**Hand-over: robot joints for the technical colleges**

I visited the purchasing office of a public network of technical colleges. They are tendering for the powered joints of small teaching arms and four-legged robots: a cylindrical servo actuator with its drive electronics inside, 2,000 a year. Later lots must fit the same links, so the interfaces are fixed. Samples of every lot will be measured.

**What it must do**
- Hold 2.9 kg at 245 mm without a break (7 N m), also while turning at 40 rpm. Peaks of 20 N m both ways.
- 60 rpm unloaded, endless turning.
- Run on 24 V DC, 60 W continuous.
- Free play at the output no more than 25 arc minutes.
- Bear 15 N m of tilt at rest on its front mounting alone.
- Turn by hand with the power off, as students guide the arms.

**Limits**
- 62 mm across, 65 mm long without plugs, 420 g.
- Dry rooms up to 30 °C. Students touch it, so its skin stays under 60 °C at the continuous load.
- No lubricant leaks, and no relubrication in 5,000 running hours.
- College technicians change the electronics with hand tools and a soldering iron, leaving the drive train closed.

**Fixed interfaces**
- Fixed link, front: six M3 and two 3 mm dowels on 49 mm.
- Moving link, front: three M3 on 26.5 mm, three M3 on 24.5 mm and three 4 mm dowels on 20 mm.
- Optional steady bracket, rear: four M3 on 38 mm.
- Power by an XT30 plug; CAN at 1 Mbit/s by a two-pin JST PH plug. Both enter from the side, near the rear.

**Our side**
We are a small turning, milling and gear-cutting shop. The thinnest sheet we can stamp is 0.35 mm, and we have no nitriding furnace.

**Design reasoning**

**What the bolt circles leave**

The fixed link's M3 threads lie on 49 mm. With 1.5 mm of wall outside them the body is 55 mm across, so I stop there and leave the rest of the 62 mm to the customer. The moving link's outermost threads reach 29.5 mm across, so its flange is 33 mm, and output bearings of 30 mm bore fit behind it. Both links bolt to the front, so torque enters and leaves at one end and the motor and electronics can stack up behind it.

**Torque without much heat**

The continuous 7 N m sets the motor and the ratio. An outer rotor puts the air gap at 43 mm. An inner rotor with the same slot depth would have its gap near 27 mm, and with torque going roughly with the square of that diameter, it gives about 40 percent. I take the outer rotor.

One gear stage of 10:1 would be simple and easy to turn by hand. At 92 percent efficiency it needs 7 / (10 x 0.92) = 0.76 N m from the motor, or 9.3 A, and 1.5 x 9.3² x 0.36 ohm = 47 W of copper heat. That is hopeless under a 60 °C skin. A strain wave gear has almost no play, but it is stiff to turn from the output and its thin flexing spline is foreign to our shop. Two planetary stages of 6:1 make 36:1. At 85 percent overall, the motor gives 7 / (36 x 0.85) = 0.23 N m at 2.8 A, with 4.2 W of copper heat. The 20 N m peak takes 0.65 N m and 8.0 A.

The stator has 24 teeth, 1.8 mm wide, on a 9.8 mm stack of 28 sheets at our 0.35 mm limit. Each tooth carries 17 turns of 0.475 mm wire. With 14 pole pairs and 1.8 T in the teeth, 1.5 x 14 x 136 turns x 0.93 x (1.8 T x 1.8 x 9.8 mm²) is 0.084 N m/A, and about 0.082 after the varnish between sheets. On 24 V that constant allows (24/√3) / (0.082/1.5) = 253 rad/s, which is 2,420 rpm, or 67 rpm at the flange. With 19 turns of 0.45 mm wire it would be 67 x 17 / 19 = 60 rpm, and friction or a sagging supply would take it below. The thicker wire needs 12 percent more current, but makes no more copper heat.

The rotor is an aluminium hub, a 1 mm steel yoke and 28 magnets. Its 48 mm diameter leaves the housing 3.2 mm of wall at the rear, so each M1.6 base screw has 0.8 mm of metal on either side. Further in, I thin the wall to 1.2 mm.

**Gears inside the bearings**

Both stages share one tooth system: module 0.6, a sun of 12, planets of 24 and a ring of 60 teeth. A 12-tooth sun is undercut unless shifted by (17 - 12) / 17 = 0.29 module, so suns get +0.3 and planets -0.3. At peak the first carrier passes about 3.6 N m to the second sun, or 3.6 / (3 x 0.0036) = 333 N per mesh. On 7 mm faces the contact stress is about 190 x 2.5 x √(333 / (7 x 7.2) x 1.5) = 1,500 MPa. That needs a hard case, so suns and planets are 16MnCr5, hobbed, case-hardened and ground. The first stage carries a sixth of the torque and gets 3.8 mm faces.

For tilt, two 30 x 37 x 4 mm thin ball bearings side by side would bear 0.95 kN x (4 cos 20° + 33.5 sin 20°) = 14.5 N m, just short. I set them on either side of the second stage, 12.7 mm apart, and the same sum gives 22 N m with hardly any extra length. Both seats are ground in the second ring gear, in line with its teeth. The broach must pass through those seats, so the planets have stub teeth of 0.8 module. The ring's roots then lie on 36.9 mm, inside the 37 mm seats; full-height teeth would put them on 37.1 mm.

Without nitriding, the rings are 42CrMo4 bought at 30 HRC, broached, and induction-hardened on the teeth. Three lugs on each slide in keyways of the gear housing. The second ring reacts 20 x 5/6 = 16.7 N m, or about 260 N a lug. Six M2.5 screws at 0.5 N m clamp both rings end to end with about 6 kN. A 0.1 mm seam between the housings makes sure that the force goes through the rings.

**Twenty arc minutes**

Play at the flange comes from the meshes and the planet bearings. Each gear is cut 0.015 mm thin, so a mesh has 0.03 mm. The second planets run on needles with 0.021 mm of play on average: (0.03 + 0.021) / 10.8 is 16.2 minutes. The first run on bushes with 0.036 mm, and their share is divided by six: 3.5 minutes. The sum is 19.7.

Nothing is left for loose joints in the output. A planet pin loads its seats with 20 / (3 x 0.0108) = 617 N at peak. Held at one end only, a 4 mm pin would bend at about 430 MPa; held in the output carrier and in a back plate it sees about 130 MPa. Three 3 mm dowels join flange and carrier, at 717 N each. Pins and dowels are 0.02 mm tight at both ends, and holes reamed piece by piece would not line up that well. We drill and ream them with the pieces bolted together, and the three stay a numbered set.

These pieces are 7075. The housings and cover are 6061, turned, milled and black anodised. Pockets between the rim screws lighten the housings. In steel the gear housing alone would add some 85 g.

Three M3 screws draw the bearings' inner rings together. A spacer ground in steps of 0.01 mm, from 0.5 to 0.95 mm, sets 0 to 0.01 mm of preload.

**Electronics that open from behind**

The board sits behind the motor and reads a magnet on the rotor shaft across 1 mm. Six MOSFETs press on a soft pad over a pedestal in the cover. XT30 and PH sockets hang under a tab at the cover's window. No cable crosses the moving joint. The phase leads are 17 mm long, pass the board in an open bay and are soldered on its rear face in plain view. Four cover screws, four board screws, the thermistor plug and three solder joints free the board.

The gear head is built flange down, so that the planets meet their rings in the open. The first ring and the motor housing follow, then the rim screws. The finished motor enters from the rear while the flange is turned, and the board and cover close the unit. The gears get 2.5 g of synthetic grease, held in by the sealed front bearing, by the rubber-sealed small bearing in the flange's bore and by a lip seal on the rotor hub.

**Against the brief**

- Load of 7 N m at 40 rpm: met by calculation for torque and speed, as the motor's voltage allows about 62 rpm at that load. Whether it can go on without a break depends on the heat: alone in air it can't, and on its links it is to be tested.
- Peak of 20 N m: met for strength. The second sun's 1,500 MPa of contact compares with about 2,400 MPa that a hard case bears in short peaks, and 333 / (7 x 0.6) x 4.5 = 360 MPa at the tooth roots with about 600 MPa under reversing load. The motor's 0.65 N m is to be tested, as 8.0 A adds flux to teeth already at 1.8 T; if it falls short, the driver must give more current.
- 60 rpm unloaded: met by calculation, at 67 rpm before friction. Even the current for 7 N m takes only 2.8 x 0.36 = 1.0 V of the 13.9 V a phase, which leaves 67 x (1 - 1.0 / 13.9) = 62 rpm, and friction alone takes less. That is to be tested.
- Endless turning: met, as no cable or stop crosses the joint.
- Supply: met, at 29.3 / 0.85 + 4.2 = about 39 W for 7 N m at 40 rpm, plus a few watts for the stator's iron and the electronics.
- Free play: to be tested on every unit. It is 19.7 minutes at mean sizes and 23 with the loosest needle fit, before errors of teeth and bushes.
- Tilt: met, at 22 N m.
- Turning by hand: to be tested. Nothing locks the train, but seals and grease add drag, and the shorted winding described below will brake the arm unless its switch is open.
- Size: met, at 55 by 56.5 mm, which leaves 8.5 mm of length for the relay and switch below.
- Mass: not settled. The pieces add up to less than 400 g, which leaves at least 20 g for the relay, the switch and the longer housing round them. To be weighed with the relay and switch in place.
- Skin temperature: missed for a joint alone in air. Holding still, even the cold winding's 4.2 W over 0.012 m² at 10 W/m²K gives 35 K, or 65 °C in a 30 °C room. Turning at 40 rpm, the gears lose another 29 / 0.85 - 29 = 5 W and the stator's iron adds its own losses, which together more than double the rise. The links must carry most of the heat away, and that is to be tested. With about 4 W for iron and electronics, and the copper's 4.2 W risen to 5.4 W in a winding at 90 °C, they need at least (5.4 + 5 + 4) / (10 x 30) - 0.012 = 0.036 m² of painted or anodised metal in free air, and more where it stays cooler than the joint, which I must ask the buyer about, and the driver must short the winding, so that the load sinks slowly, before a sensor on the housing reaches 60 °C.
- Leaks and 5,000 hours: to be tested. The small bearing in the flange's bore is an MR115-2RS, as one with only metal shields could let grease creep out there. The lip seal still runs on the hub's bare aluminium, which it would groove, so the hub must get a hardened steel sleeve or a hard-anodised, polished boss before that test.
- Changing the electronics: met for tools and access. The encoder must be calibrated again with each new board.
- Link patterns, steady threads and plugs: met, as drawn on the brief's circles and at the side window.
- CAN at 1 Mbit/s: not shown. The transceiver's type and the bus termination have to be chosen, then tried at that rate.

There is no brake, so a loaded joint sinks without power and can come down on a student's hand. A relay that closes when the power goes must short the winding. For guiding, a switch on each joint must open that short once the arm is held up or laid down, and the driver must not start until it is closed again; relay and switch need room by the board.

Some weak spots stay open. If braking energy lifts the supply to 28 V, the driver shorts the winding and the rated load sinks at an estimated 5 rpm. The buyer must tell me whether the robots' supply can take that energy; otherwise it needs a braking resistor. The encoder repeats every 10 degrees of output, so the robot must home each joint on a stop, which has to move aside where the joint turns endlessly. If the buyer's links can't have one, the output needs its own encoder. The connector window is open, which only suits dry rooms. Flange, carrier and back plate can only be replaced together.

**The falling arm and the hot skin**

The model that follows has neither the relay with its switch nor the heat cut-off. So a slow descent without power is missed, and nothing yet stops the skin from passing 60 °C. I still have to find a relay whose contacts bear the braking current at full speed, room for it and the switch in the spare 8.5 mm, and a place for the housing's sensor with an input on the board. These hold up the release, as do the hub's hard surface under the seal, the choice of CAN parts and the buyer's answers on the links, their stops and the supply.

design.py (build123d, millimetres) builds the pieces and their assembly, and ends with product, the parts list, where each made piece names the folder of its shop programs. Its other words: bodies: what moves as one, the first standing still; joins: how the copies of a body hold; joints: a tree, each at 0 in the pose drawn; after: joints that move first; couples: gears, screws, belts and cables; order: each copy with the way it comes from, and how far; show: about six seconds of the product at work; planet: wheels on a carrier; in_place: wound, tied or threaded where it sits; yearly: how many are made in a year; spec: the ratings, loads, sizes and flows of such a product; drives: what moves each axis; tools: tool points with their payload; harnesses: wires and cables with their ends, holds and runs, cut to length; tolerances: datums, sizes and fits that matter, by piece. Part 1 of 2:

FILE: design.py
"""Robot joint actuator: outer-rotor motor, two planetary stages of 6:1 and a CAN servo driver."""

import math

from build123d import *


# ---------------------------------------------------------------- outside
BODY_D = 55
COVER_H, BASE_T, MOTOR_H, GEAR_H, FLANGE_PROUD = 10, 1.5, 27, 17, 1
WALL = 1.2
EDGE, SEAM = 0.4, 0.15  # chamfers of the front edges and of the seams
LEAD_IN, BREAK = 0.3, 0.2  # chamfers of seats and of other edges
SLIP, TIGHT = 0.03, 0.02  # play of a register or bonded seat and interference of a press fit, both on the diameter

FRONT_PCD, FRONT_DEPTH = 49, 5  # six M3 and two dowel holes for the fixed link
FRONT_DOWEL_D, FRONT_DOWEL_ANGLE = 3, 45
RIM_SCREWS, RIM_PCD, RIM_ANGLE = 6, 50, 30
NOTCH_W, NOTCH_DEPTH, NOTCH_FLARE = 5, 4.4, 0.4
LOCK_WASHER = (2.6, 3.9, 0.65)  # GB/T 93, under each rim screw
SEAM_GAP = 0.1  # the housings stay this far apart, so that the rim screws clamp the ring gears
RIM_SCREW_L, RIM_THREAD = 20, 7.5
REAR_PCD, REAR_THREAD = 38, 3  # four blind M3 for a rear steady; the front face takes the torque

FLANGE_D, FLANGE_GAP = 33, 0.3
FLANGE_T = 5
FLANGE_BORE, RECESS_D, RECESS_DEPTH = 9, 12.5, 0.5
FLANGE_DOWEL_D, FLANGE_DOWEL_PCD = 4, 20
FLANGE_SCREW_PCD, FLANGE_SCREW_ANGLE, FLANGE_CBORE = 24.5, 60, 5.8
FLANGE_SCREW_L = 14
FLANGE_THREADS = [(26.5, 30), (24.5, 90)]  # circle and first angle of each three M3 for the moving link
OUTPUT_ANGLE = 53  # where the flange's first dowel hole stands

WINDOW_W, SILL_Y, SILL_T = 29.5, -24.7, 0.8
COVER_PCD, COVER_ANGLE = 50, 45
COVER_NOTCH_W, COVER_NOTCH_DEPTH = 4.8, 1.2
COVER_SCREW_L = 10
RIB_W, RIB_H, PEDESTAL_W, POCKET_R = 5.6, 4.6, 4.4, 2.2
POST_PCD = 47  # centres of the round ends of the cover's screw posts

# Thread: pitch, tap drill, clearance drill.
THREAD = {1.6: (0.35, 1.25, 1.8), 2: (0.4, 1.6, 2.2), 2.5: (0.45, 2.05, 2.7), 3: (0.5, 2.5, 3.2)}
RUN_OUT, FLAT_RUN_OUT = 2.5, 1.6  # pitches that a pointed and a flat tap drill go beyond a blind thread
MOUTH = 0.1  # chamfer of drilled holes
CAP_HEAD = {2.5: (4.5, 2.5, 2), 3: (5.5, 3, 2.5)}  # ISO 4762: diameter, height, key
FLAT_HEAD = (4, 1.1, 1.3)  # ultra-low head M2
SUNK_HEAD, SINK_D = (3, 1), 3.6  # ISO 7046 M1.6 and its countersink
SHORT_SCREW_L = 5  # of the base and the board

# ---------------------------------------------------------------- gearing
MODULE, PRESSURE_ANGLE, SHIFT, BACKLASH = 0.6, 20, 0.3, 0.015  # the backlash comes off each gear of a mesh
SUN_TEETH, PLANET_TEETH, RING_TEETH, PLANETS = 12, 24, 60, 3
STAGE_RATIO = 1 + RING_TEETH / SUN_TEETH
PLANET_RATIO = -RING_TEETH / PLANET_TEETH
ORBIT_PCD = MODULE * (SUN_TEETH + PLANET_TEETH)
SUN_D = MODULE * (SUN_TEETH + 2 + 2 * SHIFT)
ADDENDUM = 0.8  # of the planets, in modules: stub teeth let the ring's broach pass its bearing seats
PLANET_D = MODULE * (PLANET_TEETH + 2 * ADDENDUM - 2 * SHIFT)
RING_ROOT_D = ORBIT_PCD + PLANET_D + 0.5 * MODULE
RING_BORE, RING_D, ROOT_R = 35, 40, 0.2  # tips shortened to clear the planets' roots
RING_SEAT = RING_D - SLIP
LUGS, LUG_D, LUG_H, KEYWAY_W = 3, 43.8, 2.5, 4  # each ring gear's own keys, which slide in the gear housing's skirt
LUG_W, LUG_FOOT_D, LUG_R = KEYWAY_W - 0.05, RING_D - 0.2, 1
FIRST_SUN_W, FIRST_FACE, SECOND_FACE, SECOND_RING_W = 4, 3.8, 7, 8.2
PLANET_HUB_D, PLANET_HUB = 10, 0.6  # on both sides of a second planet, a little proud of its needle bearing
END_PLAY = 0.05  # each side of a planet
PIN_D, SECOND_PIN_L = 4, 13.8  # DIN 5402-3 needle roller, 0 to 0.004 under size
# Drawn cup needle bearing HK0408: in an N6 seat it is 4 F8 inside its needles, 0.010 to 0.032 over the pin
NEEDLE_BEARING_BORE = 4  # shaft diameter, inside the needles
NEEDLE_BEARING_OD = 8  # outside diameter, once pressed in
NEEDLE_BEARING_L = 8  # width
NEEDLE_BEARING_NEEDLE = 1.5  # needle diameter
NEEDLE_BEARING_N = 8  # needles
NEEDLE_BEARING_WALL = 0.5  # cup wall
NEEDLE_SEAT = NEEDLE_BEARING_OD - 0.012  # N6
BUSH_BORE, BUSH_SEAT, BUSH_PIN_D = 4.02, 5.5 + 0.006, PIN_D - 0.016  # ISO 3547 bush 4 x 5.5: seat H7, pin f7
BUSH_L = 3  # sold within 0.25 of its length, so it is set below both faces of its planet
PIN_HEAD_D, PIN_HEAD_H, SHANK_HOLE, SHANK_TIGHT = 7, 0.6, 3, 0.025  # of the first planets' shouldered pins
FIRST_WASHER, CARRIER_WASHER, ROTOR_SHIM = (4, 8, 0.2), (10, 16, 0.1), (5, 10, 0.2)  # DIN 988
WASHER = (4, 10, 0.2)
DRIVE_PIN_D, DRIVE_PIN_L, DRIVE_PCD, DRIVE_ANGLE = 3, 6, 18.6, 30
PIN_SEAT, VENT_D = 3.2, 1.5  # planet pins are pressed down to vented floors in the output carrier, dowels to floors in the flange
PIN_NOSE = 0.5  # length of their tapered ends
AIR_ROOM = 0.6  # under each dowel's floor, as the flange's face has no vent
PIN_HOLE, DRIVE_HOLE = PIN_D - TIGHT, DRIVE_PIN_D - TIGHT  # undersize dowel reamers
FIRST_CARRIER_D, FIRST_CARRIER_T, FIRST_HUB_D = 27, 2.3, 9.9
PIN_LAND_BORE, PIN_LAND_H = 10, 0.3  # a land on the first carrier keeps its planets' washers clear of the back plate
LIGHT_HOLE_D, LIGHT_HOLE_PCD = 6, 18.5
SPLINE_D, SPLINE_BORE, SPLINE_MOUTH, SPLINE_L = 7.6, 6.3, 0.8, 5  # both suns' teeth run on, turned down, as splines
NEST_D, NEST_DEPTH, SUN_WAY_D = 27.5, 2.6, 10.5  # room for the first carrier in the back plate
COLLAR_T, CAGE_D = 0.6, 29.8  # the back plate's shoulder behind its bearing, and the circle round its posts
PILOT_D, PILOT_L = 13.5, 2
SEAL_BORE, SEAL_D, SEAL_W = 10, 14, 3  # springless lip seal G 10 x 14 x 3
SEAL_BOSS_D, SEAL_STOP_D, SEAL_STOP_T = 16.4, 12, 0.5
BULKHEAD_T, LEDGE_BORE, LEDGE_H = 1, 36, 0.7  # the motor housing's wall between gears and motor

# Bearings: bore, inner ring's land, outer ring's land, outside, width.
MAIN_BORE, MAIN_INNER, MAIN_OUTER, MAIN_D, MAIN_W = 30, 32.2, 34.8, 37, 4  # 6706
SMALL_BORE, SMALL_INNER, SMALL_OUTER, SMALL_D, SMALL_W = 5, 6.9, 9.6, 11, 4  # MR115
# Both output bearings sit back to back in the second ring gear; flange and back plate draw their inner rings together.
# C3 play gives 20 degrees of contact, so they bear 0.95 kN x (12.7 cos 20 + 33.5 sin 20) = 22 N m of tilt at rest.
SPACER_D, SPACER_BORE = 36.8, 34.9  # picked for 0 to 0.01 of preload
SPACER_T, SPACER_THICKEST, SPACER_STEP = 0.5, 0.95, 0.01  # its grades take up the bearings' end play and under-width; the thinnest is drawn
RELIEF_D, RELIEF_DEPTH = MAIN_D + 0.2, 0.4  # room in the gear housing for the front bearing on the thickest spacer
MAIN_SUNK = 0.1  # the bearings lie under the ring gear's ends, clear of the rim screws' force
MAIN_SEAT = MAIN_D - 0.005  # K6, steel in steel
MAIN_JOURNAL = MAIN_BORE - 0.02  # a push fit, which the aluminium fills at about 80 degrees C
SMALL_SEAT, PILOT_SEAT = SMALL_D - 0.01, SMALL_D + 0.02  # M7 for the rotor's bearings; the pilot bearing is bonded
JOURNAL_D = SMALL_BORE - 0.005  # g5: the rotor's bearings slide under their preload
SUN_JOURNAL_D = SMALL_BORE + 0.005  # k5: the first carrier hangs in the pilot bearing

REGISTER_D, SKIRT_BORE, REGISTER_H, REGISTER_DEPTH = 44, 41.6, 6.3, 6.5  # the gear housing's skirt in the motor housing
SKIRT_D = REGISTER_D - 0.05  # H7/f7, both turned
POCKET_W, POCKET_ANGLE, POCKET_DEPTH = 3.4, 40, 8.8  # lighten both housings

# ---------------------------------------------------------------- motor
MOTOR_BORE, REAR_LAND, THIN_WALL_L = 48.6, 6.1, 8.2
BASE_PCD, BASE_THREAD = 51.8, 4.2
BASE_ANGLES = [quarter + a for quarter in range(0, 360, 90) for a in (30, 60)]
BASE_RING_D, BASE_RING_H, BASE_NOTCH_W = 53, 1.5, 6
BASE_RING_BORE, BASE_NOTCH_PCD, BASE_SPIGOT_H, SHOULDER_D = 46, 45, 1.2, 24
POST_HOLES, POST_HOLE_D, POST_HOLE_PCD, POST_HOLE_DEPTH = 8, 3, 16.5, 12  # lighten the stator post
STATOR_D, STATOR_BORE, SLOT_ROOT_D, SLOTS = 43, 22, 26, 24
TOOTH_W, TOOTH_TIP, SLOT_MOUTH, SLOT_R = 1.8, 0.9, 1.4, 0.3
SHEET_T, SHEETS = 0.35, 28
STACK_L = SHEET_T * SHEETS
STATOR_KEY_D, STATOR_FLUTE_D, STATOR_KEY_ANGLE = 3, 3.2, 180 / POST_HOLES  # a nose in each sheet's bore, and its flute in the post
COIL_FROM, COIL_TO, COIL_GAP = 13.3, 20.2, 0.2
EPOXY_T, EPOXY_BORE, EPOXY_D = 0.15, 24.4, 42.6  # the stack's insulation; its seat and its pole faces are masked
GLUE_LINE = 0.02
AIR_GAP, POLES, MAGNET_L, MAGNET_W = 0.25, 28, 10, 4.1
FINGER_H, MAGNET_SLOT_W = 1.2, MAGNET_W + 0.06  # fingers on the hub's rim space the magnets
YOKE_BORE, YOKE_D, YOKE_L = 46, 48, 12.5
HUB_WEB, HUB_RIM_BORE, HUB_RIM_H = 1.3, 44, 3.2
HUB_BOSS_D, HUB_BELOW, HUB_ABOVE = 20, 1.5, 3.4
DISH_BORE, DISH_D, DISH_DEPTH = SEAL_BORE + 0.2, SEAL_BOSS_D + 0.8, 1.8  # room in the hub for the seal and its boss
HUB_WINDOWS, HUB_WINDOW_D, HUB_WINDOW_PCD = 6, 10, 32
NECK_D, STUB_D, STUB_L = 6, 3, 1.6
CLIP_GROOVE_D, CLIP_GROOVE_W, CLIP_T, CLIP_EDGE = 4.8, 0.7, 0.6, 0.5  # DIN 471 5 x 0.6
WAVE_BORE, WAVE_D, WAVE_T, WAVE_H = 5.2, 7.8, 0.1, 0.5  # 0.9 high when free
CUP_D, CUP_DEPTH = 7.5, 2
SENSE_D, SENSE_T, SENSE_GAP, CHIP_H = 6, 2.5, 1, 0.9  # encoder magnet and chip

# ---------------------------------------------------------------- driver
BOARD_D, BOARD_T, TAB_W, TAB_Y = 51.5, 1.2, 21.2, -25.6
BOARD_PCD, BOARD_ANGLES, BOARD_BOSS_D = 35, (20, 160, 225, 315), 4.4
POWER_X, SIGNAL_X, SIGNAL_Y = -4.1, 5.7, -26
XT_W, XT_H, XT_L, XT_PITCH = 9.9, 5.2, 9, 5  # Amass XT30PW-M
XT_PIN_Y, XT_PEG_Y, XT_PEG_PITCH, XT_HOLE, XT_PEG_HOLE = 13.1, 3.1, 11, 1.9, 1
PH_W, PH_H, PH_L, PH_PITCH, PH_PIN_Y, PH_HOLE = 5.9, 4.8, 7.6, 2, 6.25, 0.75  # JST S2B-PH-K
TAIL = 0.8  # solder tails above the board
PHASE_PITCH, PHASE_Y, PHASE_HOLE = 8.5, 17.5, 1.3  # the board's pads for the phase leads
LEAD_PITCH, LEAD_Y, PHASE_SLOT_Y, PHASE_SLOT_W = 4.5, 19.5, 20.3, 4  # where these leave the winding and pass the base
NTC_X, NTC_Y, NTC_PITCH, NTC_WAY_D, NTC_D, NTC_L = -17, 0.6, 1, 5, 1.4, 3
PHASE_BAY_W, PHASE_BAY_Y, NTC_BAY_W, NTC_BAY_X, BAY_R = 13, 20.4, 4, -21.8, 1  # open bays in the board's edge for the leads
PHASE_LEAD_L, NTC_LEAD_L, LOOP_Y = 17, 14, 24  # free lengths, and where the phase leads pass the board
FET_W, FET_H, FET_Y = 3.3, 0.9, 13.4
FET_XS = [(k - 2.5) * PHASE_PITCH / 2 for k in range(6)]
PAD_L, PAD_T = 25, 1

# ---------------------------------------------------------------- levels above the rear face
Z_BOARD = 6.2
Z_BASE = COVER_H
Z_MOTOR = Z_BASE + BASE_T
Z_GEAR = Z_MOTOR + MOTOR_H
Z_FRONT = Z_GEAR + GEAR_H
Z_TOP = Z_FRONT + FLANGE_PROUD
Z_FLANGE = Z_TOP - FLANGE_T
Z_FRONT_BEARING = Z_FLANGE - MAIN_W
Z_SPACER = Z_FRONT_BEARING - SPACER_T
Z_REAR_BEARING = Z_SPACER - SECOND_RING_W - MAIN_W
Z_SECOND_RING = Z_REAR_BEARING - MAIN_SUNK
Z_BACK = Z_REAR_BEARING - COLLAR_T
Z_CARRIER = Z_FRONT_BEARING
Z_SECOND_PLANET = Z_CARRIER - WASHER[2] - END_PLAY - PLANET_HUB - SECOND_FACE
Z_NEEDLES = Z_SECOND_PLANET + (SECOND_FACE - NEEDLE_BEARING_L) / 2
Z_PLANET_FLOOR = Z_SECOND_PLANET - PLANET_HUB - END_PLAY - WASHER[2]
Z_FIRST_CARRIER = Z_BACK
Z_PIN_LAND = Z_FIRST_CARRIER - PIN_LAND_H
Z_FIRST_PLANET = Z_PIN_LAND - FIRST_WASHER[2] - END_PLAY - FIRST_FACE
Z_FIRST_RING, Z_SEAL = 29.6, 26.5
Z_STACK, Z_LOWER_BEARING, Z_POST, Z_HUB = 14.3, 15.3, 24.4, 26.2
Z_CLIP = Z_LOWER_BEARING - WAVE_H - ROTOR_SHIM[2] - CLIP_T
Z_SHAFT = Z_CLIP - CLIP_EDGE
Z_SENSE = Z_BOARD + BOARD_T + CHIP_H + SENSE_GAP
Z_CUP = Z_SENSE + SENSE_T
Z_LEADS, Z_LOOP, Z_NTC = 12.3, 2.6, 12.3  # where the phase leads start and turn back, and the thermistor's middle

FIRST_RING_L, SECOND_RING_L = Z_SECOND_RING - Z_FIRST_RING, Z_FLANGE + MAIN_SUNK - Z_SECOND_RING
COVER_BORE = BODY_D - 2 * WALL
BOSS_H = Z_BASE - Z_BOARD - BOARD_T
FIRST_CARRIER_ANGLE = 180 / SUN_TEETH + STAGE_RATIO * OUTPUT_ANGLE
ROTOR_ANGLE = 180 / SUN_TEETH + STAGE_RATIO * FIRST_CARRIER_ANGLE

# ---------------------------------------------------------------- turned outlines
# Corners (diameter, z, chamfer) in each piece's own frame, outside and inside, both from the rear to the front.
KEYWAY_END, RING_STOP = Z_SECOND_RING + LUG_H + LEAD_IN - Z_GEAR, Z_SECOND_RING + SECOND_RING_L - Z_GEAR
GEAR_HOUSING_OUT = [(SKIRT_D, -REGISTER_H, LEAD_IN), (SKIRT_D, 0), (BODY_D, 0, SEAM), (BODY_D, GEAR_H, EDGE)]
GEAR_HOUSING_IN = [
    (SKIRT_BORE, -REGISTER_H, LEAD_IN), (SKIRT_BORE, KEYWAY_END), (RING_D, KEYWAY_END, LEAD_IN), (RING_D, RING_STOP),
    (RELIEF_D, RING_STOP), (RELIEF_D, RING_STOP + RELIEF_DEPTH),
    (FLANGE_D + 2 * FLANGE_GAP, RING_STOP + RELIEF_DEPTH, LEAD_IN), (FLANGE_D + 2 * FLANGE_GAP, GEAR_H, SEAM)]

MOTOR_HOUSING_L, LEDGE_AT, SEAL_AT = MOTOR_H - SEAM_GAP, Z_FIRST_RING - Z_MOTOR, Z_SEAL - Z_MOTOR
SEAL_BOSS_AT, CAVITY_H = SEAL_AT - SEAL_STOP_T, LEDGE_AT - LEDGE_H - BULKHEAD_T
MOTOR_HOUSING_OUT = [(BODY_D, 0, SEAM), (BODY_D, MOTOR_HOUSING_L, SEAM)]
MOTOR_HOUSING_IN = [
    (MOTOR_BORE, 0, BREAK), (MOTOR_BORE, SEAL_BOSS_AT), (SEAL_STOP_D, SEAL_BOSS_AT), (SEAL_STOP_D, SEAL_AT),
    (SEAL_D, SEAL_AT), (SEAL_D, LEDGE_AT - LEDGE_H, LEAD_IN), (LEDGE_BORE, LEDGE_AT - LEDGE_H), (LEDGE_BORE, LEDGE_AT),
    (RING_D, LEDGE_AT), (RING_D, MOTOR_HOUSING_L - REGISTER_DEPTH, LEAD_IN),
    (REGISTER_D, MOTOR_HOUSING_L - REGISTER_DEPTH), (REGISTER_D, MOTOR_HOUSING_L, LEAD_IN)]

POST_H = Z_POST - Z_BASE
BASE_OUT = [
    (BASE_RING_D - SLIP, -BASE_RING_H, MOUTH), (BASE_RING_D - SLIP, 0), (BODY_D, 0), (BODY_D, BASE_T),
    (MOTOR_BORE - SLIP, BASE_T), (MOTOR_BORE - SLIP, BASE_T + BASE_SPIGOT_H, LEAD_IN),
    (SHOULDER_D, BASE_T + BASE_SPIGOT_H), (SHOULDER_D, Z_STACK - Z_BASE),
    (STATOR_BORE - 2 * SLIP, Z_STACK - Z_BASE), (STATOR_BORE - 2 * SLIP, POST_H, EDGE)]
BASE_IN = [
    (SMALL_D + 1, -BASE_RING_H), (SMALL_D + 1, Z_LOWER_BEARING - Z_BASE - LEAD_IN),
    (SMALL_SEAT, Z_LOWER_BEARING - Z_BASE - LEAD_IN, LEAD_IN), (SMALL_SEAT, Z_LOWER_BEARING - Z_BASE + SMALL_W),
    (SMALL_OUTER, Z_LOWER_BEARING - Z_BASE + SMALL_W), (SMALL_OUTER, POST_H - SMALL_W),
    (SMALL_SEAT, POST_H - SMALL_W), (SMALL_SEAT, POST_H, LEAD_IN)]

COVER_OUT = [(BODY_D, 0, LEAD_IN), (BODY_D, COVER_H)]
COVER_IN = [(0, 0), (0, COVER_H - BASE_RING_H), (BASE_RING_D, COVER_H - BASE_RING_H), (BASE_RING_D, COVER_H, LEAD_IN)]

FLANGE_OUT = [(PILOT_D - SLIP, -PILOT_L, LEAD_IN), (PILOT_D - SLIP, 0), (FLANGE_D, 0, BREAK), (FLANGE_D, FLANGE_T, EDGE)]
FLANGE_IN = [
    (PILOT_SEAT, -PILOT_L, LEAD_IN), (PILOT_SEAT, SMALL_W - PILOT_L),
    (FLANGE_BORE, SMALL_W - PILOT_L), (FLANGE_BORE, FLANGE_T - RECESS_DEPTH),
    (RECESS_D - 2 * RECESS_DEPTH, FLANGE_T - RECESS_DEPTH), (RECESS_D, FLANGE_T)]

CARRIER_T = Z_FLANGE - Z_CARRIER
CARRIER_OUT = [(MAIN_JOURNAL, 0, LEAD_IN), (MAIN_JOURNAL, CARRIER_T, BREAK)]
CARRIER_IN = [(PILOT_D, 0, BREAK), (PILOT_D, CARRIER_T, LEAD_IN)]

BACK_H, BACK_FLOOR = Z_CARRIER - Z_BACK, Z_PLANET_FLOOR - Z_BACK
PLANET_ROOM = 16
BACK_OUT = [
    (MAIN_INNER, 0, BREAK), (MAIN_INNER, COLLAR_T), (MAIN_JOURNAL, COLLAR_T), (MAIN_JOURNAL, COLLAR_T + MAIN_W),
    (CAGE_D, COLLAR_T + MAIN_W + LEAD_IN), (CAGE_D, BACK_H, LEAD_IN)]
BACK_IN = [(NEST_D, 0), (NEST_D, NEST_DEPTH), (SUN_WAY_D, NEST_DEPTH, LEAD_IN), (SUN_WAY_D, BACK_H)]

FIRST_CARRIER_OUT = [
    (FIRST_CARRIER_D, -PIN_LAND_H, BREAK), (FIRST_CARRIER_D, FIRST_CARRIER_T, LEAD_IN),
    (FIRST_HUB_D, FIRST_CARRIER_T), (FIRST_HUB_D, SPLINE_L, LEAD_IN)]
FIRST_CARRIER_IN = [(PIN_LAND_BORE, -PIN_LAND_H), (PIN_LAND_BORE, 0), (SPLINE_BORE, 0), (SPLINE_BORE, SPLINE_L, SPLINE_MOUTH)]

PIN_REACH = FIRST_WASHER[2] + FIRST_FACE + 2 * END_PLAY
SHANK_D, SHANK_L = SHANK_HOLE + SHANK_TIGHT, PIN_LAND_H + FIRST_CARRIER_T - END_PLAY
FIRST_PIN_OUT = [
    (PIN_HEAD_D, -PIN_REACH - PIN_HEAD_H, MOUTH), (PIN_HEAD_D, -PIN_REACH), (BUSH_PIN_D, -PIN_REACH), (BUSH_PIN_D, 0, MOUTH),
    (SHANK_D, 0), (SHANK_D, SHANK_L, BREAK)]
FIRST_PIN_IN = [(0, -PIN_REACH - PIN_HEAD_H), (0, SHANK_L)]

SEAT_L = MAIN_SUNK + MAIN_W
FIRST_RING_IN = [(RING_BORE, 0, LEAD_IN), (RING_BORE, FIRST_RING_L, BREAK)]
SECOND_RING_IN = [
    (MAIN_SEAT, 0, BREAK), (MAIN_SEAT, SEAT_L), (RING_BORE, SEAT_L, BREAK), (RING_BORE, SEAT_L + SECOND_RING_W, BREAK),
    (MAIN_SEAT, SEAT_L + SECOND_RING_W), (MAIN_SEAT, SECOND_RING_L, BREAK)]

FIRST_PLANET_OUT = [(PLANET_D, 0, BREAK), (PLANET_D, FIRST_FACE, BREAK)]
SECOND_PLANET_OUT = [
    (PLANET_HUB_D, -PLANET_HUB, MOUTH), (PLANET_HUB_D, 0), (PLANET_D, 0, BREAK), (PLANET_D, SECOND_FACE, BREAK),
    (PLANET_HUB_D, SECOND_FACE), (PLANET_HUB_D, SECOND_FACE + PLANET_HUB, MOUTH)]

SUN_END, SUN_NECK = SPLINE_L + SECOND_RING_W, Z_FLANGE - PILOT_L - Z_FIRST_CARRIER
SUN_L = SUN_NECK + SMALL_W
CENTRE_D = 2  # centre hole in the end of the second sun
SECOND_SUN_OUT = [
    (SPLINE_D + TIGHT, 0, LEAD_IN), (SPLINE_D + TIGHT, SPLINE_L), (SUN_D, SPLINE_L), (SUN_D, SUN_END, LEAD_IN),
    (NECK_D, SUN_END), (NECK_D, SUN_NECK), (SUN_JOURNAL_D, SUN_NECK), (SUN_JOURNAL_D, SUN_L, LEAD_IN)]
SECOND_SUN_IN = [(0, 0), (0, SUN_L - CENTRE_D / 2 / math.tan(math.radians(30))), (CENTRE_D, SUN_L)]

JOURNAL_L, PINION_AT = Z_POST - Z_SHAFT, Z_HUB + HUB_ABOVE - Z_SHAFT
SPLINE_AT, SHAFT_L = PINION_AT - FIRST_SUN_W, PINION_AT + FIRST_SUN_W + LEAD_IN
SHAFT_OUT = [
    (STUB_D - SLIP, -STUB_L, BREAK), (STUB_D - SLIP, 0), (JOURNAL_D, 0, BREAK), (JOURNAL_D, JOURNAL_L),
    (NECK_D, JOURNAL_L), (NECK_D, SPLINE_AT), (SPLINE_D + TIGHT, SPLINE_AT, LEAD_IN), (SPLINE_D + TIGHT, PINION_AT),
    (SUN_D, PINION_AT), (SUN_D, SHAFT_L, LEAD_IN)]
SHAFT_IN = [(0, -STUB_L), (0, SHAFT_L)]

HUB_OUT = [
    (YOKE_BORE - 2 * SLIP, -HUB_RIM_H, LEAD_IN), (YOKE_BORE - 2 * SLIP, 0), (YOKE_D, 0), (YOKE_D, HUB_WEB, EDGE),
    (SEAL_BORE, HUB_WEB), (SEAL_BORE, HUB_ABOVE, EDGE)]
HUB_IN = [(HUB_RIM_BORE, -HUB_RIM_H), (HUB_RIM_BORE, -HUB_BELOW), (SPLINE_BORE, -HUB_BELOW), (SPLINE_BORE, HUB_ABOVE, SPLINE_MOUTH)]

YOKE_OUT = [(YOKE_D, 0, BREAK), (YOKE_D, YOKE_L)]
YOKE_IN = [(YOKE_BORE, 0), (YOKE_BORE, YOKE_L, LEAD_IN)]

CUP_OUT = [(CUP_D, -CUP_DEPTH), (CUP_D, Z_SHAFT - Z_CUP, BREAK)]
CUP_IN = [(SENSE_D + 0.05, -CUP_DEPTH, BREAK), (SENSE_D + 0.05, 0), (STUB_D, 0), (STUB_D, Z_SHAFT - Z_CUP, BREAK)]


def sleeve(d, length, edge=BREAK):
    """A plain diameter, chamfered at both ends."""
    return [(d, 0, edge), (d, length, edge)]


def ring_outside(length):
    """A ring gear's seat, behind the collar that its lugs are milled from."""
    return [(LUG_D, 0, BREAK), (LUG_D, LUG_H, BREAK), (RING_SEAT, LUG_H), (RING_SEAT, length, LEAD_IN)]


# ---------------------------------------------------------------- shared features
UP = (Align.CENTER, Align.CENTER, Align.MIN)
DOWN = (Align.CENTER, Align.CENTER, Align.MAX)


def polar(radius, angle):
    return radius * math.cos(math.radians(angle)), radius * math.sin(math.radians(angle))


def spaced(count, first=0):
    return [first + 360 * k / count for k in range(count)]


def circle_of(pcd, angles, z=0, flipped=False):
    """Places on a pitch circle, each with its x pointing outward; flipped ones look to the rear."""
    return [Rot(0, 0, a) * Pos(pcd / 2, 0, z) * Rot(180 * flipped, 0, 0) for a in angles]


def half_section(outside, inside):
    """The sketch that a turned piece is revolved from."""
    corners = outside + inside[::-1]
    with BuildSketch(Plane.XZ) as section:
        Polygon(*[(d / 2, z) for d, z, *_ in corners], align=None)
        for d, z, *edge in corners:
            if edge:
                chamfer(section.vertices().sort_by_distance((d / 2, z, 0))[0], edge[0])
    return section.sketch


def tapped_hole(size, depth, flat=False):
    """A blind thread below z = 0, with its chamfer and the run-out of its tap drill."""
    pitch, drill, _ = THREAD[size]
    floor = -depth - (FLAT_RUN_OUT if flat else RUN_OUT) * pitch
    point = 0 if flat else drill / 2 * math.tan(math.radians(20))
    with BuildPart() as hole:
        revolve(half_section([(drill, floor), (drill, -depth), (size, -depth), (size, -MOUTH), (size + 2 * MOUTH, 0)],
                             [(0, floor - point), (0, 0)]), Axis.Z)
    return hole.part


def pin_seat(d, length):
    """A flat-floored hole below z = 0, reamed down to the pin's nose, and a vent or air room for the rest of the length."""
    drill, reamed = round(d - 0.1, 1), PIN_SEAT - PIN_NOSE
    with BuildPart() as hole:
        revolve(half_section([(VENT_D, -length), (VENT_D, -PIN_SEAT), (drill, -PIN_SEAT), (drill, -reamed), (d, -reamed),
                              (d, -MOUTH), (d + 2 * MOUTH, 0)], [(0, -length), (0, 0)]), Axis.Z)
    return hole.part


def dowel_hole(d, depth):
    """A blind reamed hole below z = 0, drilled a little deeper."""
    drill, floor = round(d - 0.2, 1), -depth - 0.6
    with BuildPart() as hole:
        revolve(half_section([(drill, floor), (drill, -depth), (d, -depth), (d, -MOUTH), (d + 2 * MOUTH, 0)],
                             [(0, floor - drill / 2 * math.tan(math.radians(20))), (0, 0)]), Axis.Z)
    return hole.part


def through_hole(d, length, edge=MOUTH):
    """A chamfered hole below z = 0."""
    with BuildPart() as hole:
        revolve(half_section([(d, -length), (d, -edge), (d + 2 * edge, 0)], [(0, -length), (0, 0)]), Axis.Z)
    return hole.part


def open_slots(pcd, width, angles, z=0):
    """Round-ended slots that run from a pitch circle out past the rim."""
    reach = (BODY_D - pcd) / 2 + width
    with BuildSketch(Plane.XY.offset(z)) as slots:
        with Locations(*circle_of(pcd + reach, angles)):
            SlotCenterToCenter(reach, width)
    return slots.sketch


def wall_pockets(z=0):
    """Curved pockets between the rim screws, behind the outer wall."""
    with BuildSketch(Plane.XY.offset(z)) as pockets:
        for middle in spaced(RIM_SCREWS):
            ends = [polar((COVER_BORE - POCKET_W) / 2, middle + k * POCKET_ANGLE / 2) for k in (-1, 0, 1)]
            SlotArc(Edge.make_three_point_arc(*ends), POCKET_W)
    return pockets.sketch


def flank(teeth, shift, thinner, root_d, tip_d, steps=5):
    """An involute flank from root to tip, as radius and angle from the tooth's middle."""
    alpha = math.radians(PRESSURE_ANGLE)
    base = MODULE * teeth / 2 * math.cos(alpha)
    half = (math.pi / 2 + 2 * shift * math.tan(alpha) - thinner / MODULE) / teeth + math.tan(alpha) - alpha
    first, last = (math.sqrt(max(d / 2 / base, 1) ** 2 - 1) for d in (root_d, tip_d))
    rolls = [first + (last - first) * k / steps for k in range(steps + 1)]
    return [(base * math.hypot(1, t), math.degrees(half - t + math.atan(t))) for t in rolls]


def toothed(teeth, shift, thinner, root_d, tip_d, z=0, tip_r=0):
    """A spur gear's outline with a tooth on +x; as a hole it gives inner teeth with a gap on +x, whose roots tip_r rounds."""
    side = flank(teeth, shift, thinner, root_d, tip_d)
    foot, pitch = side[0][1], 360 / teeth
    rising, falling = [polar(r, -t) for r, t in side], [polar(r, t) for r, t in side]
    with BuildLine() as tooth:
        if tip_r:
            lean = math.radians(PRESSURE_ANGLE + side[-1][1])
            land = side[-1][1] - math.degrees(tip_r * (1 - math.sin(lean)) / math.cos(lean) / (tip_d / 2))
            side = flank(teeth, shift, thinner, root_d, tip_d - 2 * tip_r * (1 - math.sin(lean)))
            for way in (-1, 1):
                face = Spline(*[polar(r, way * t) for r, t in side])
                TangentArc(face @ 1, polar(tip_d / 2, way * land), tangent=face % 1)
            ThreePointArc(*[polar(tip_d / 2, t) for t in (-land, 0, land)])
        else:
            Spline(*rising)
            ThreePointArc(rising[-1], (tip_d / 2, 0), falling[-1])
            Spline(*falling)
        if side[0][0] > root_d / 2 + 0.01:  # radial below the base circle
            Line(polar(root_d / 2, -foot), rising[0])
            Line(falling[0], polar(root_d / 2, foot))
        ThreePointArc(*[polar(root_d / 2, t) for t in (foot, pitch / 2, pitch - foot)])
    with BuildSketch(Plane.XY.offset(z)) as outline:
        make_face([Rot(0, 0, a) * edge for a in spaced(teeth) for edge in tooth.edges()])
    return outline.sketch


def tooth_gaps(teeth, shift, z=0):
    """What the hob takes from a blank."""
    tip_d = MODULE * (teeth + 2 + 2 * shift)
    gear = toothed(teeth, shift, BACKLASH, tip_d - 4.5 * MODULE, tip_d + 0.1)
    with BuildSketch(Plane.XY.offset(z)) as gaps:
        Circle(tip_d)
        add(gear, mode=Mode.SUBTRACT)
    return gaps.sketch


RING_FORM = (RING_TEETH, -SHIFT, -BACKLASH, RING_BORE - 0.1, RING_ROOT_D)
SPLINE_FORM = (SUN_TEETH, SHIFT, 0, SPLINE_BORE - 0.1, SPLINE_D)


# ---------------------------------------------------------------- housings
def make_gear_housing():
    thread, dowel = tapped_hole(3, FRONT_DEPTH), dowel_hole(FRONT_DOWEL_D, FRONT_DEPTH)
    with BuildPart() as housing:
        revolve(half_section(GEAR_HOUSING_OUT, GEAR_HOUSING_IN), Axis.Z)
        extrude(open_slots(RIM_PCD, NOTCH_W, spaced(RIM_SCREWS, RIM_ANGLE), GEAR_H), -NOTCH_DEPTH, mode=Mode.SUBTRACT)
        extrude(open_slots(RIM_PCD, NOTCH_W + 2 * BREAK, spaced(RIM_SCREWS, RIM_ANGLE), GEAR_H), -2 * BREAK, taper=45, mode=Mode.SUBTRACT)
        with BuildSketch(Plane.XY.offset(GEAR_H)):  # chamfers up both sides of each notch's mouth
            with PolarLocations(BODY_D / 2, RIM_SCREWS, RIM_ANGLE):
                RegularPolygon(NOTCH_W / 2 + NOTCH_FLARE, 4)
        extrude(amount=-NOTCH_DEPTH, mode=Mode.SUBTRACT)
        with PolarLocations(RIM_PCD / 2, RIM_SCREWS, RIM_ANGLE):
            Hole(THREAD[2.5][2] / 2)
        with Locations(*circle_of(FRONT_PCD, spaced(RIM_SCREWS), GEAR_H)):
            add(thread, mode=Mode.SUBTRACT)
        with Locations(*circle_of(FRONT_PCD, spaced(2, FRONT_DOWEL_ANGLE), GEAR_H)):
            add(dowel, mode=Mode.SUBTRACT)
        extrude(wall_pockets(), POCKET_DEPTH, mode=Mode.SUBTRACT)
        extrude(open_slots(RING_D, KEYWAY_W, spaced(LUGS), KEYWAY_END), -REGISTER_H, mode=Mode.SUBTRACT)
    return housing.part


def make_motor_housing():
    rim, base = tapped_hole(2.5, RIM_THREAD), tapped_hole(1.6, BASE_THREAD)
    with BuildPart() as housing:
        revolve(half_section(MOTOR_HOUSING_OUT, MOTOR_HOUSING_IN), Axis.Z)
        with Locations((0, 0, REAR_LAND)):  # the wall is thinned round the rotor
            Cylinder(COVER_BORE / 2, THIN_WALL_L, align=UP, mode=Mode.SUBTRACT)
        with BuildSketch(Plane.XY.offset(SEAL_BOSS_AT)):  # room for the rotor round the seal's boss
            Circle(MOTOR_BORE / 2)
            Circle(SEAL_BOSS_D / 2, mode=Mode.SUBTRACT)
        extrude(amount=CAVITY_H - SEAL_BOSS_AT, mode=Mode.SUBTRACT)
        extrude(wall_pockets(MOTOR_HOUSING_L), -POCKET_DEPTH, mode=Mode.SUBTRACT)
        with Locations(*circle_of(RIM_PCD, spaced(RIM_SCREWS, RIM_ANGLE), MOTOR_HOUSING_L)):
            add(rim, mode=Mode.SUBTRACT)
        with Locations(*circle_of(BASE_PCD, BASE_ANGLES, 0, flipped=True)):
            add(base, mode=Mode.SUBTRACT)
    return housing.part


def make_motor_base():
    boss_thread = through_hole(2, BOSS_H + BASE_T)
    cover_thread = through_hole(2, BASE_RING_H + BASE_T + BASE_SPIGOT_H)
    countersink = through_hole(THREAD[1.6][2], BASE_T, (SINK_D - THREAD[1.6][2]) / 2)
    with BuildPart() as base:
        revolve(half_section(BASE_OUT, BASE_IN), Axis.Z)
        Cylinder(BASE_RING_BORE / 2, BASE_RING_H, align=DOWN, mode=Mode.SUBTRACT)
        extrude(open_slots(BASE_NOTCH_PCD, BASE_NOTCH_W, BASE_ANGLES), -BASE_RING_H, mode=Mode.SUBTRACT)
        with Locations(*circle_of(BOARD_PCD, BOARD_ANGLES)):
            Cylinder(BOARD_BOSS_D / 2, BOSS_H, align=DOWN)
        with BuildSketch(Plane.XY.offset(BASE_T)):  # room for the end windings
            Circle(BASE_RING_BORE / 2)
            Circle(SHOULDER_D / 2, mode=Mode.SUBTRACT)
        extrude(amount=BASE_SPIGOT_H, mode=Mode.SUBTRACT)
        with BuildSketch():  # ways for the phase and thermistor leads
            with Locations((0, PHASE_SLOT_Y)):
                SlotCenterToCenter(2 * LEAD_PITCH, PHASE_SLOT_W)
            with Locations((NTC_X, NTC_Y)):
                Circle(NTC_WAY_D / 2)
        extrude(amount=BASE_T, mode=Mode.SUBTRACT)
        with Locations(*circle_of(POST_HOLE_PCD, spaced(POST_HOLES), POST_H)):
            Hole(POST_HOLE_D / 2, POST_HOLE_DEPTH)
        with Locations(*circle_of(STATOR_BORE, [STATOR_KEY_ANGLE], Z_STACK - Z_BASE)):
            Cylinder(STATOR_FLUTE_D / 2, POST_H, align=UP, mode=Mode.SUBTRACT)
        with Locations(*circle_of(BASE_PCD, BASE_ANGLES, 0, flipped=True)):
            add(countersink, mode=Mode.SUBTRACT)
        with Locations(*circle_of(BOARD_PCD, BOARD_ANGLES, -BOSS_H, flipped=True)):
            add(boss_thread, mode=Mode.SUBTRACT)
        with Locations(*circle_of(COVER_PCD, spaced(4, COVER_ANGLE), -BASE_RING_H, flipped=True)):
            add(cover_thread, mode=Mode.SUBTRACT)
    return base.part


def cover_room(rib_pcd, z, pedestal=False):
    """The cover's inside at one level: ribs stand in from the wall on the diagonals."""
    ribs = open_slots(rib_pcd, RIB_W, spaced(4, COVER_ANGLE))
    with BuildSketch(Plane.XY.offset(z)) as room:
        Circle(COVER_BORE / 2)
        add(ribs, mode=Mode.SUBTRACT)
        fillet(room.vertices().filter_by(lambda v: abs(v.Y) > 1 and math.hypot(v.X, v.Y) > COVER_BORE / 2 - 0.01), POCKET_R)
        if pedestal:  # takes the MOSFETs' heat
            with Locations((0, FET_Y)):
                Rectangle(PAD_L, PEDESTAL_W, mode=Mode.SUBTRACT)
            fillet(room.vertices().filter_by(lambda v: abs(abs(v.Y - FET_Y) - PEDESTAL_W / 2) < 0.001), POCKET_R)
    return room.sketch


def cover_window(z=0):
    """The opening in the wall, and the shallow bed of the sockets behind it."""
    with BuildSketch(Plane.XY.offset(z)) as window:
        with Locations((0, TAB_Y + XT_PEG_Y + POCKET_R)):
            RectangleRounded(WINDOW_W, BODY_D / 4, POCKET_R, align=(Align.CENTER, Align.MAX))
        with Locations((0, TAB_Y + XT_L + POCKET_R)):
            RectangleRounded(TAB_W - 2, BODY_D / 4, POCKET_R, align=(Align.CENTER, Align.MAX))
    return window.sketch


def make_driver_cover():
    thread = tapped_hole(3, REAR_THREAD, flat=True)
    with BuildPart() as cover:
        revolve(half_section(COVER_OUT, COVER_IN), Axis.Z)
        extrude(cover_room(POST_PCD, RIB_H), COVER_H - BASE_RING_H - RIB_H, mode=Mode.SUBTRACT)
        extrude(cover_room(REAR_PCD, WALL, pedestal=True), RIB_H - WALL, mode=Mode.SUBTRACT)
        extrude(cover_window(SILL_T), COVER_H, mode=Mode.SUBTRACT)
        with Locations((0, SILL_Y, 0)):
            Box(WINDOW_W, BODY_D / 4, SILL_T, align=(Align.CENTER, Align.MAX, Align.MIN), mode=Mode.SUBTRACT)
        extrude(open_slots(COVER_PCD, COVER_NOTCH_W, spaced(4, COVER_ANGLE)), COVER_NOTCH_DEPTH, mode=Mode.SUBTRACT)
        with PolarLocations(COVER_PCD / 2, 4, COVER_ANGLE):
            Hole(THREAD[2][2] / 2)
        with Locations(*circle_of(REAR_PCD, spaced(4, COVER_ANGLE), 0, flipped=True)):
            add(thread, mode=Mode.SUBTRACT)
    return cover.part


# ---------------------------------------------------------------- gear train
def make_output_flange():
    thread, dowel = through_hole(3, FLANGE_T), through_hole(FLANGE_DOWEL_D, FLANGE_T)
    drive = pin_seat(DRIVE_HOLE, PIN_SEAT + AIR_ROOM)
    with BuildPart() as flange:
        revolve(half_section(FLANGE_OUT, FLANGE_IN), Axis.Z)
        with Locations(*circle_of(FLANGE_SCREW_PCD, spaced(PLANETS, FLANGE_SCREW_ANGLE), FLANGE_T)):
            CounterBoreHole(THREAD[3][2] / 2, FLANGE_CBORE / 2, CAP_HEAD[3][1])
        for pcd, first in FLANGE_THREADS:
            with Locations(*circle_of(pcd, spaced(PLANETS, first), FLANGE_T)):
                add(thread, mode=Mode.SUBTRACT)
        with Locations(*circle_of(FLANGE_DOWEL_PCD, spaced(PLANETS), FLANGE_T)):
            add(dowel, mode=Mode.SUBTRACT)
        with Locations(*circle_of(DRIVE_PCD, spaced(PLANETS, DRIVE_ANGLE), 0, flipped=True)):
            add(drive, mode=Mode.SUBTRACT)
    return flange.part


def make_output_carrier():
    """The dowel holes run through, so that drill, reamer and dowel pass on into the flange."""
    pin, drive = pin_seat(PIN_HOLE, CARRIER_T), through_hole(DRIVE_HOLE, CARRIER_T)
    with BuildPart() as carrier:
        revolve(half_section(CARRIER_OUT, CARRIER_IN), Axis.Z)
        with Locations(*circle_of(ORBIT_PCD, spaced(PLANETS), 0, flipped=True)):
            add(pin, mode=Mode.SUBTRACT)
        with Locations(*circle_of(DRIVE_PCD, spaced(PLANETS, DRIVE_ANGLE), 0, flipped=True)):
            add(drive, mode=Mode.SUBTRACT)
        with PolarLocations(FLANGE_SCREW_PCD / 2, PLANETS, FLANGE_SCREW_ANGLE):
            Hole(THREAD[3][2] / 2)
    return carrier.part


def make_carrier_back_plate():
    pin, thread = through_hole(PIN_HOLE, BACK_FLOOR - NEST_DEPTH, BREAK), through_hole(3, BACK_H - NEST_DEPTH)
    with BuildPart() as plate:
        revolve(half_section(BACK_OUT, BACK_IN), Axis.Z)
        extrude(open_slots(ORBIT_PCD, PLANET_ROOM, spaced(PLANETS), BACK_FLOOR), BACK_H, mode=Mode.SUBTRACT)  # leaves three posts
        with Locations(*circle_of(ORBIT_PCD, spaced(PLANETS), BACK_FLOOR)):
            add(pin, mode=Mode.SUBTRACT)
        with Locations(*circle_of(FLANGE_SCREW_PCD, spaced(PLANETS, FLANGE_SCREW_ANGLE), BACK_H)):
            add(thread, mode=Mode.SUBTRACT)
    return plate.part


def make_first_carrier():
    pin = through_hole(SHANK_HOLE, PIN_LAND_H + FIRST_CARRIER_T)
    with BuildPart() as carrier:
        revolve(half_section(FIRST_CARRIER_OUT, FIRST_CARRIER_IN), Axis.Z)
        extrude(toothed(*SPLINE_FORM), SPLINE_L, mode=Mode.SUBTRACT)
        with Locations(*circle_of(ORBIT_PCD, spaced(PLANETS), -PIN_LAND_H, flipped=True)):
            add(pin, mode=Mode.SUBTRACT)
        with PolarLocations(LIGHT_HOLE_PCD / 2, PLANETS, 180 / PLANETS):
            Hole(LIGHT_HOLE_D / 2)
    return carrier.part


def make_first_planet_pin():
    """Pressed into the carrier up to its shoulder; the head keeps the planet on and takes its thrust."""
    with BuildPart() as stud:
        revolve(half_section(FIRST_PIN_OUT, FIRST_PIN_IN), Axis.Z)
    return stud.part


def ring_gear(length, inside):
    with BuildSketch() as lugs:
        Circle(LUG_FOOT_D / 2)
        with PolarLocations(RING_D / 2, LUGS):
            Rectangle(LUG_D - RING_BORE, LUG_W)
        fillet(lugs.vertices().filter_by(lambda v: abs(v.Y) > 1 and math.hypot(v.X, v.Y) < RING_D / 2), LUG_R)
    with BuildPart() as ring:
        revolve(half_section(ring_outside(length), inside), Axis.Z)
        with BuildSketch():
            Circle(BODY_D / 2)
            add(lugs.sketch, mode=Mode.SUBTRACT)
        extrude(amount=LUG_H, mode=Mode.SUBTRACT)
        extrude(toothed(*RING_FORM, tip_r=ROOT_R), length, mode=Mode.SUBTRACT)
    return ring.part


def make_first_ring_gear():
    return ring_gear(FIRST_RING_L, FIRST_RING_IN)


def make_second_ring_gear():
    """Carries the seats of both output bearings, in line with its teeth."""
    return ring_gear(SECOND_RING_L, SECOND_RING_IN)


def planet_gear(outside, bore, face):
    with BuildPart() as planet:
        revolve(half_section(outside, [(bore, outside[end][1], BREAK) for end in (0, -1)]), Axis.Z)
        extrude(tooth_gaps(PLANET_TEETH, -SHIFT), face, mode=Mode.SUBTRACT)
    return planet.part


def make_first_planet_gear():
    return planet_gear(FIRST_PLANET_OUT, BUSH_SEAT, FIRST_FACE)


def make_second_planet_gear():
    return planet_gear(SECOND_PLANET_OUT, NEEDLE_SEAT, SECOND_FACE)


def make_second_sun_gear():
    with BuildPart() as sun:
        revolve(half_section(SECOND_SUN_OUT, SECOND_SUN_IN), Axis.Z)
        extrude(tooth_gaps(SUN_TEETH, SHIFT), SUN_END, mode=Mode.SUBTRACT)
    return sun.part


def make_rotor_shaft():
    with BuildPart() as shaft:
        revolve(half_section(SHAFT_OUT, SHAFT_IN), Axis.Z)
        extrude(tooth_gaps(SUN_TEETH, SHIFT, SPLINE_AT), SHAFT_L - SPLINE_AT, mode=Mode.SUBTRACT)  # the first sun and the hub's spline
        with BuildSketch(Plane.XY.offset(CLIP_EDGE)):
            Circle(SMALL_BORE)
            Circle(CLIP_GROOVE_D / 2, mode=Mode.SUBTRACT)
        extrude(amount=CLIP_GROOVE_W, mode=Mode.SUBTRACT)
    return shaft.part


def flat_ring(bore, outside, thickness):
    with BuildPart() as ring:
        with BuildSketch():
            Circle(outside / 2)
            Circle(bore / 2, mode=Mode.SUBTRACT)
        extrude(amount=thickness)
    return ring.part


def make_bearing_spacer():
    return flat_ring(SPACER_BORE, SPACER_D, SPACER_T)

# ---------------------------------------------------------------- motor
def make_rotor_hub():
    with BuildPart() as hub:
        revolve(half_section(HUB_OUT, HUB_IN), Axis.Z)
        with BuildSketch():  # room for the end windings
            Circle(HUB_RIM_BORE / 2)
            Circle(HUB_BOSS_D / 2, mode=Mode.SUBTRACT)
        extrude(amount=-HUB_BELOW, mode=Mode.SUBTRACT)
        with BuildSketch(Plane.XY.offset(HUB_WEB)):
            Circle(DISH_D / 2)
            Circle(DISH_BORE / 2, mode=Mode.SUBTRACT)
        extrude(amount=-DISH_DEPTH, mode=Mode.SUBTRACT)
        with BuildSketch(Plane.XY.offset(-HUB_RIM_H)):  # a slot for the end of each magnet
            with PolarLocations(HUB_RIM_BORE / 2, POLES):
                Rectangle(YOKE_D - HUB_RIM_BORE, MAGNET_SLOT_W)
        extrude(amount=FINGER_H, mode=Mode.SUBTRACT)
        extrude(toothed(*SPLINE_FORM, -HUB_BELOW), HUB_BELOW + HUB_ABOVE, mode=Mode.SUBTRACT)
        with PolarLocations(HUB_WINDOW_PCD / 2, HUB_WINDOWS):
            Hole(HUB_WINDOW_D / 2)
    return hub.part


def make_rotor_yoke():
    with BuildPart() as yoke:
        revolve(half_section(YOKE_OUT, YOKE_IN), Axis.Z)
    return yoke.part


def make_magnet_cup():
    with BuildPart() as cup:
        revolve(half_section(CUP_OUT, CUP_IN), Axis.Z)
    return cup.part


def slot_corners(coat=0):
    """One stator slot about +x, inside a coat, as x, y and corner radius; its mouth runs out past the rim."""
    half, tip = math.pi / SLOTS, STATOR_D / 2 - TOOTH_TIP - coat
    side = [(x, x * math.tan(half) - (TOOTH_W / 2 + coat) / math.cos(half), SLOT_R - coat) for x in (SLOT_ROOT_D / 2 + coat, tip)]
    side += [(tip + SLOT_R, SLOT_MOUTH / 2 - coat, 0), (STATOR_D / 2 + 0.5, SLOT_MOUTH / 2 - coat, 0)]
    return [(x, -y, r) for x, y, r in side] + side[::-1]


def stator_slots(coat=0):
    corners = slot_corners(coat)
    with BuildSketch() as slot:
        Polygon(*[(x, y) for x, y, _ in corners], align=None)
        fillet([slot.vertices().sort_by_distance((x, y, 0))[0] for x, y, r in corners if r], SLOT_R - coat)
    with BuildSketch() as slots:
        with PolarLocations(0, SLOTS, 180 / SLOTS):
            add(slot.sketch)
    return slots.sketch


def stator_bore():
    """The nose lines the sheets up on the stacking mandrel, and keys the stator to its post."""
    nose = polar(STATOR_BORE / 2, STATOR_KEY_ANGLE)
    with BuildSketch() as bore:
        Circle(STATOR_BORE / 2)
        with Locations(nose):
            Circle(STATOR_KEY_D / 2, mode=Mode.SUBTRACT)
        fillet(bore.vertices().sort_by_distance((*nose, 0))[:2], BREAK)
    return bore.sketch


def make_stator_lamination():
    bore, slots = stator_bore(), stator_slots()
    with BuildPart() as lamination:
        with BuildSketch():
            Circle(STATOR_D / 2)
            add([bore, slots], mode=Mode.SUBTRACT)
        extrude(amount=SHEET_T)
    return lamination.part


def make_stator_insulation():
    """Epoxy powder, fused on to the bonded stack: it lines every slot and covers both ends of every tooth."""
    bare, lined = stator_slots(), stator_slots(EPOXY_T)
    with BuildPart() as coat:
        with BuildSketch(Plane.XY.offset(-EPOXY_T)):
            Circle(EPOXY_D / 2)
            Circle(EPOXY_BORE / 2, mode=Mode.SUBTRACT)
            add(lined, mode=Mode.SUBTRACT)
        extrude(amount=STACK_L + 2 * EPOXY_T)
        with BuildSketch():
            Circle(STATOR_D / 2)
            add(bare, mode=Mode.SUBTRACT)
        extrude(amount=STACK_L, mode=Mode.SUBTRACT)
    return coat.part


def make_stator_winding():
    """24 coils of 17 turns in star, wound on the insulated teeth, with their links and three ends."""
    with BuildPart() as coil:
        for radius in (COIL_FROM, COIL_TO):
            width = 2 * radius * math.tan(math.pi / SLOTS) - COIL_GAP
            with BuildSketch(Plane.YZ.offset(radius)):
                RectangleRounded(width, STACK_L + width - TOOTH_W, (width - TOOTH_W) / 2)
        loft(ruled=True)
        Box(STATOR_D, TOOTH_W + 2 * (EPOXY_T + GLUE_LINE), STACK_L + 2 * (EPOXY_T + GLUE_LINE), mode=Mode.SUBTRACT)
    with BuildPart() as winding:
        with BuildSketch(Plane.XY.offset(-0.2)):  # links from coil to coil, and the star point
            Circle(COIL_FROM + 0.5)
            Circle(COIL_FROM - 0.7, mode=Mode.SUBTRACT)
        extrude(amount=-1)
        with Locations((0, 0, STACK_L / 2)):
            with PolarLocations(0, SLOTS):
                add(coil.part)
        with BuildSketch(Plane.XY.offset(Z_LEADS - Z_STACK)):
            with Locations(*[(k * LEAD_PITCH, LEAD_Y) for k in (-1, 0, 1)]):
                Circle(0.8)
        extrude(amount=1.5)
    return winding.part


def make_rotor_magnet():
    with BuildPart() as magnet:
        with BuildSketch():
            Circle(YOKE_BORE / 2 - GLUE_LINE)
            Circle(STATOR_D / 2 + AIR_GAP, mode=Mode.SUBTRACT)
            Rectangle(YOKE_D, MAGNET_W, align=(Align.MIN, Align.CENTER), mode=Mode.INTERSECT)
        extrude(amount=MAGNET_L)
    return magnet.part


def make_thermistor():
    with BuildPart() as bead:
        Cylinder(NTC_D / 2, NTC_L, rotation=(90, 0, 0))
        fillet(bead.edges().filter_by(GeomType.CIRCLE), NTC_D / 4)
    return bead.part


# ---------------------------------------------------------------- driver
def board_outline():
    posts = open_slots(POST_PCD, RIB_W + 0.6, spaced(4, COVER_ANGLE))
    with BuildSketch() as outline:
        Circle(BOARD_D / 2)
        add(posts, mode=Mode.SUBTRACT)
        fillet(outline.vertices().filter_by(lambda v: abs(v.Y) > 1 and math.hypot(v.X, v.Y) > BOARD_D / 2 - 0.01), 1.5)
        Rectangle(TAB_W, -TAB_Y, align=(Align.CENTER, Align.MAX))
        with Locations((0, TAB_Y)):
            Rectangle(TAB_W, 1, align=(Align.CENTER, Align.MAX), mode=Mode.SUBTRACT)
        fillet(outline.vertices().filter_by(lambda v: abs(abs(v.X) - TAB_W / 2) < 0.01), 0.8)
        with Locations((0, PHASE_BAY_Y)):
            RectangleRounded(PHASE_BAY_W, BOARD_D / 2, BAY_R, align=(Align.CENTER, Align.MIN), mode=Mode.SUBTRACT)
        with Locations((NTC_BAY_X, NTC_Y)):
            RectangleRounded(BOARD_D / 2, NTC_BAY_W, BAY_R, align=(Align.MAX, Align.CENTER), mode=Mode.SUBTRACT)
    return outline.sketch


def make_driver_board():
    with BuildPart() as board:
        extrude(board_outline(), BOARD_T)
        with Locations(*circle_of(BOARD_PCD, BOARD_ANGLES)):
            Hole(THREAD[2][2] / 2)
        for x, y, pitch, count, d in [(POWER_X, TAB_Y + XT_PIN_Y, XT_PITCH, 2, XT_HOLE),
                                      (POWER_X, TAB_Y + XT_PEG_Y, XT_PEG_PITCH, 2, XT_PEG_HOLE),
                                      (SIGNAL_X, SIGNAL_Y + PH_PIN_Y, PH_PITCH, 2, PH_HOLE),
                                      (0, PHASE_Y, PHASE_PITCH, 3, PHASE_HOLE)]:
            with Locations((x, y)):
                with GridLocations(pitch, 0, count, 1):
                    Hole(d / 2)
    return board.part


# The sockets hang under z = 0, with their mouths at y = 0.
def make_power_socket():
    wall = 0.6
    with BuildPart() as socket:
        with BuildSketch(Plane.XZ):
            RectangleRounded(XT_W, XT_H, 0.7, align=(Align.CENTER, Align.MAX))
        extrude(amount=-XT_L)
        with BuildSketch():  # ears
            with Locations((0, XT_PEG_Y)):
                RectangleRounded(XT_PEG_PITCH + 2.3, 2, 0.6)
        extrude(amount=-3.7)
        with BuildSketch(Plane.XZ) as mouth:
            with Locations((0, -XT_H / 2)):
                Rectangle(XT_W - 2 * wall, XT_H - 2 * wall)
            chamfer(mouth.vertices().group_by(Axis.X)[-1].sort_by(Axis.Y)[-1], 1.1)  # keys the plug
            fillet(mouth.vertices().group_by(Axis.X)[-1].sort_by(Axis.Y)[0], 0.8)
            fillet(mouth.vertices().group_by(Axis.X)[0], 0.3)
        extrude(amount=-6.5, mode=Mode.SUBTRACT)
        with BuildSketch(Plane.XZ):
            with Locations((-XT_PITCH / 2, -XT_H / 2), (XT_PITCH / 2, -XT_H / 2)):
                Circle(1)
        extrude(amount=-XT_L, mode=Mode.SUBTRACT)
        with Locations((-XT_PEG_PITCH / 2, XT_PEG_Y), (XT_PEG_PITCH / 2, XT_PEG_Y)):
            Cylinder(0.4, BOARD_T + 0.5, align=UP)
    return socket.part
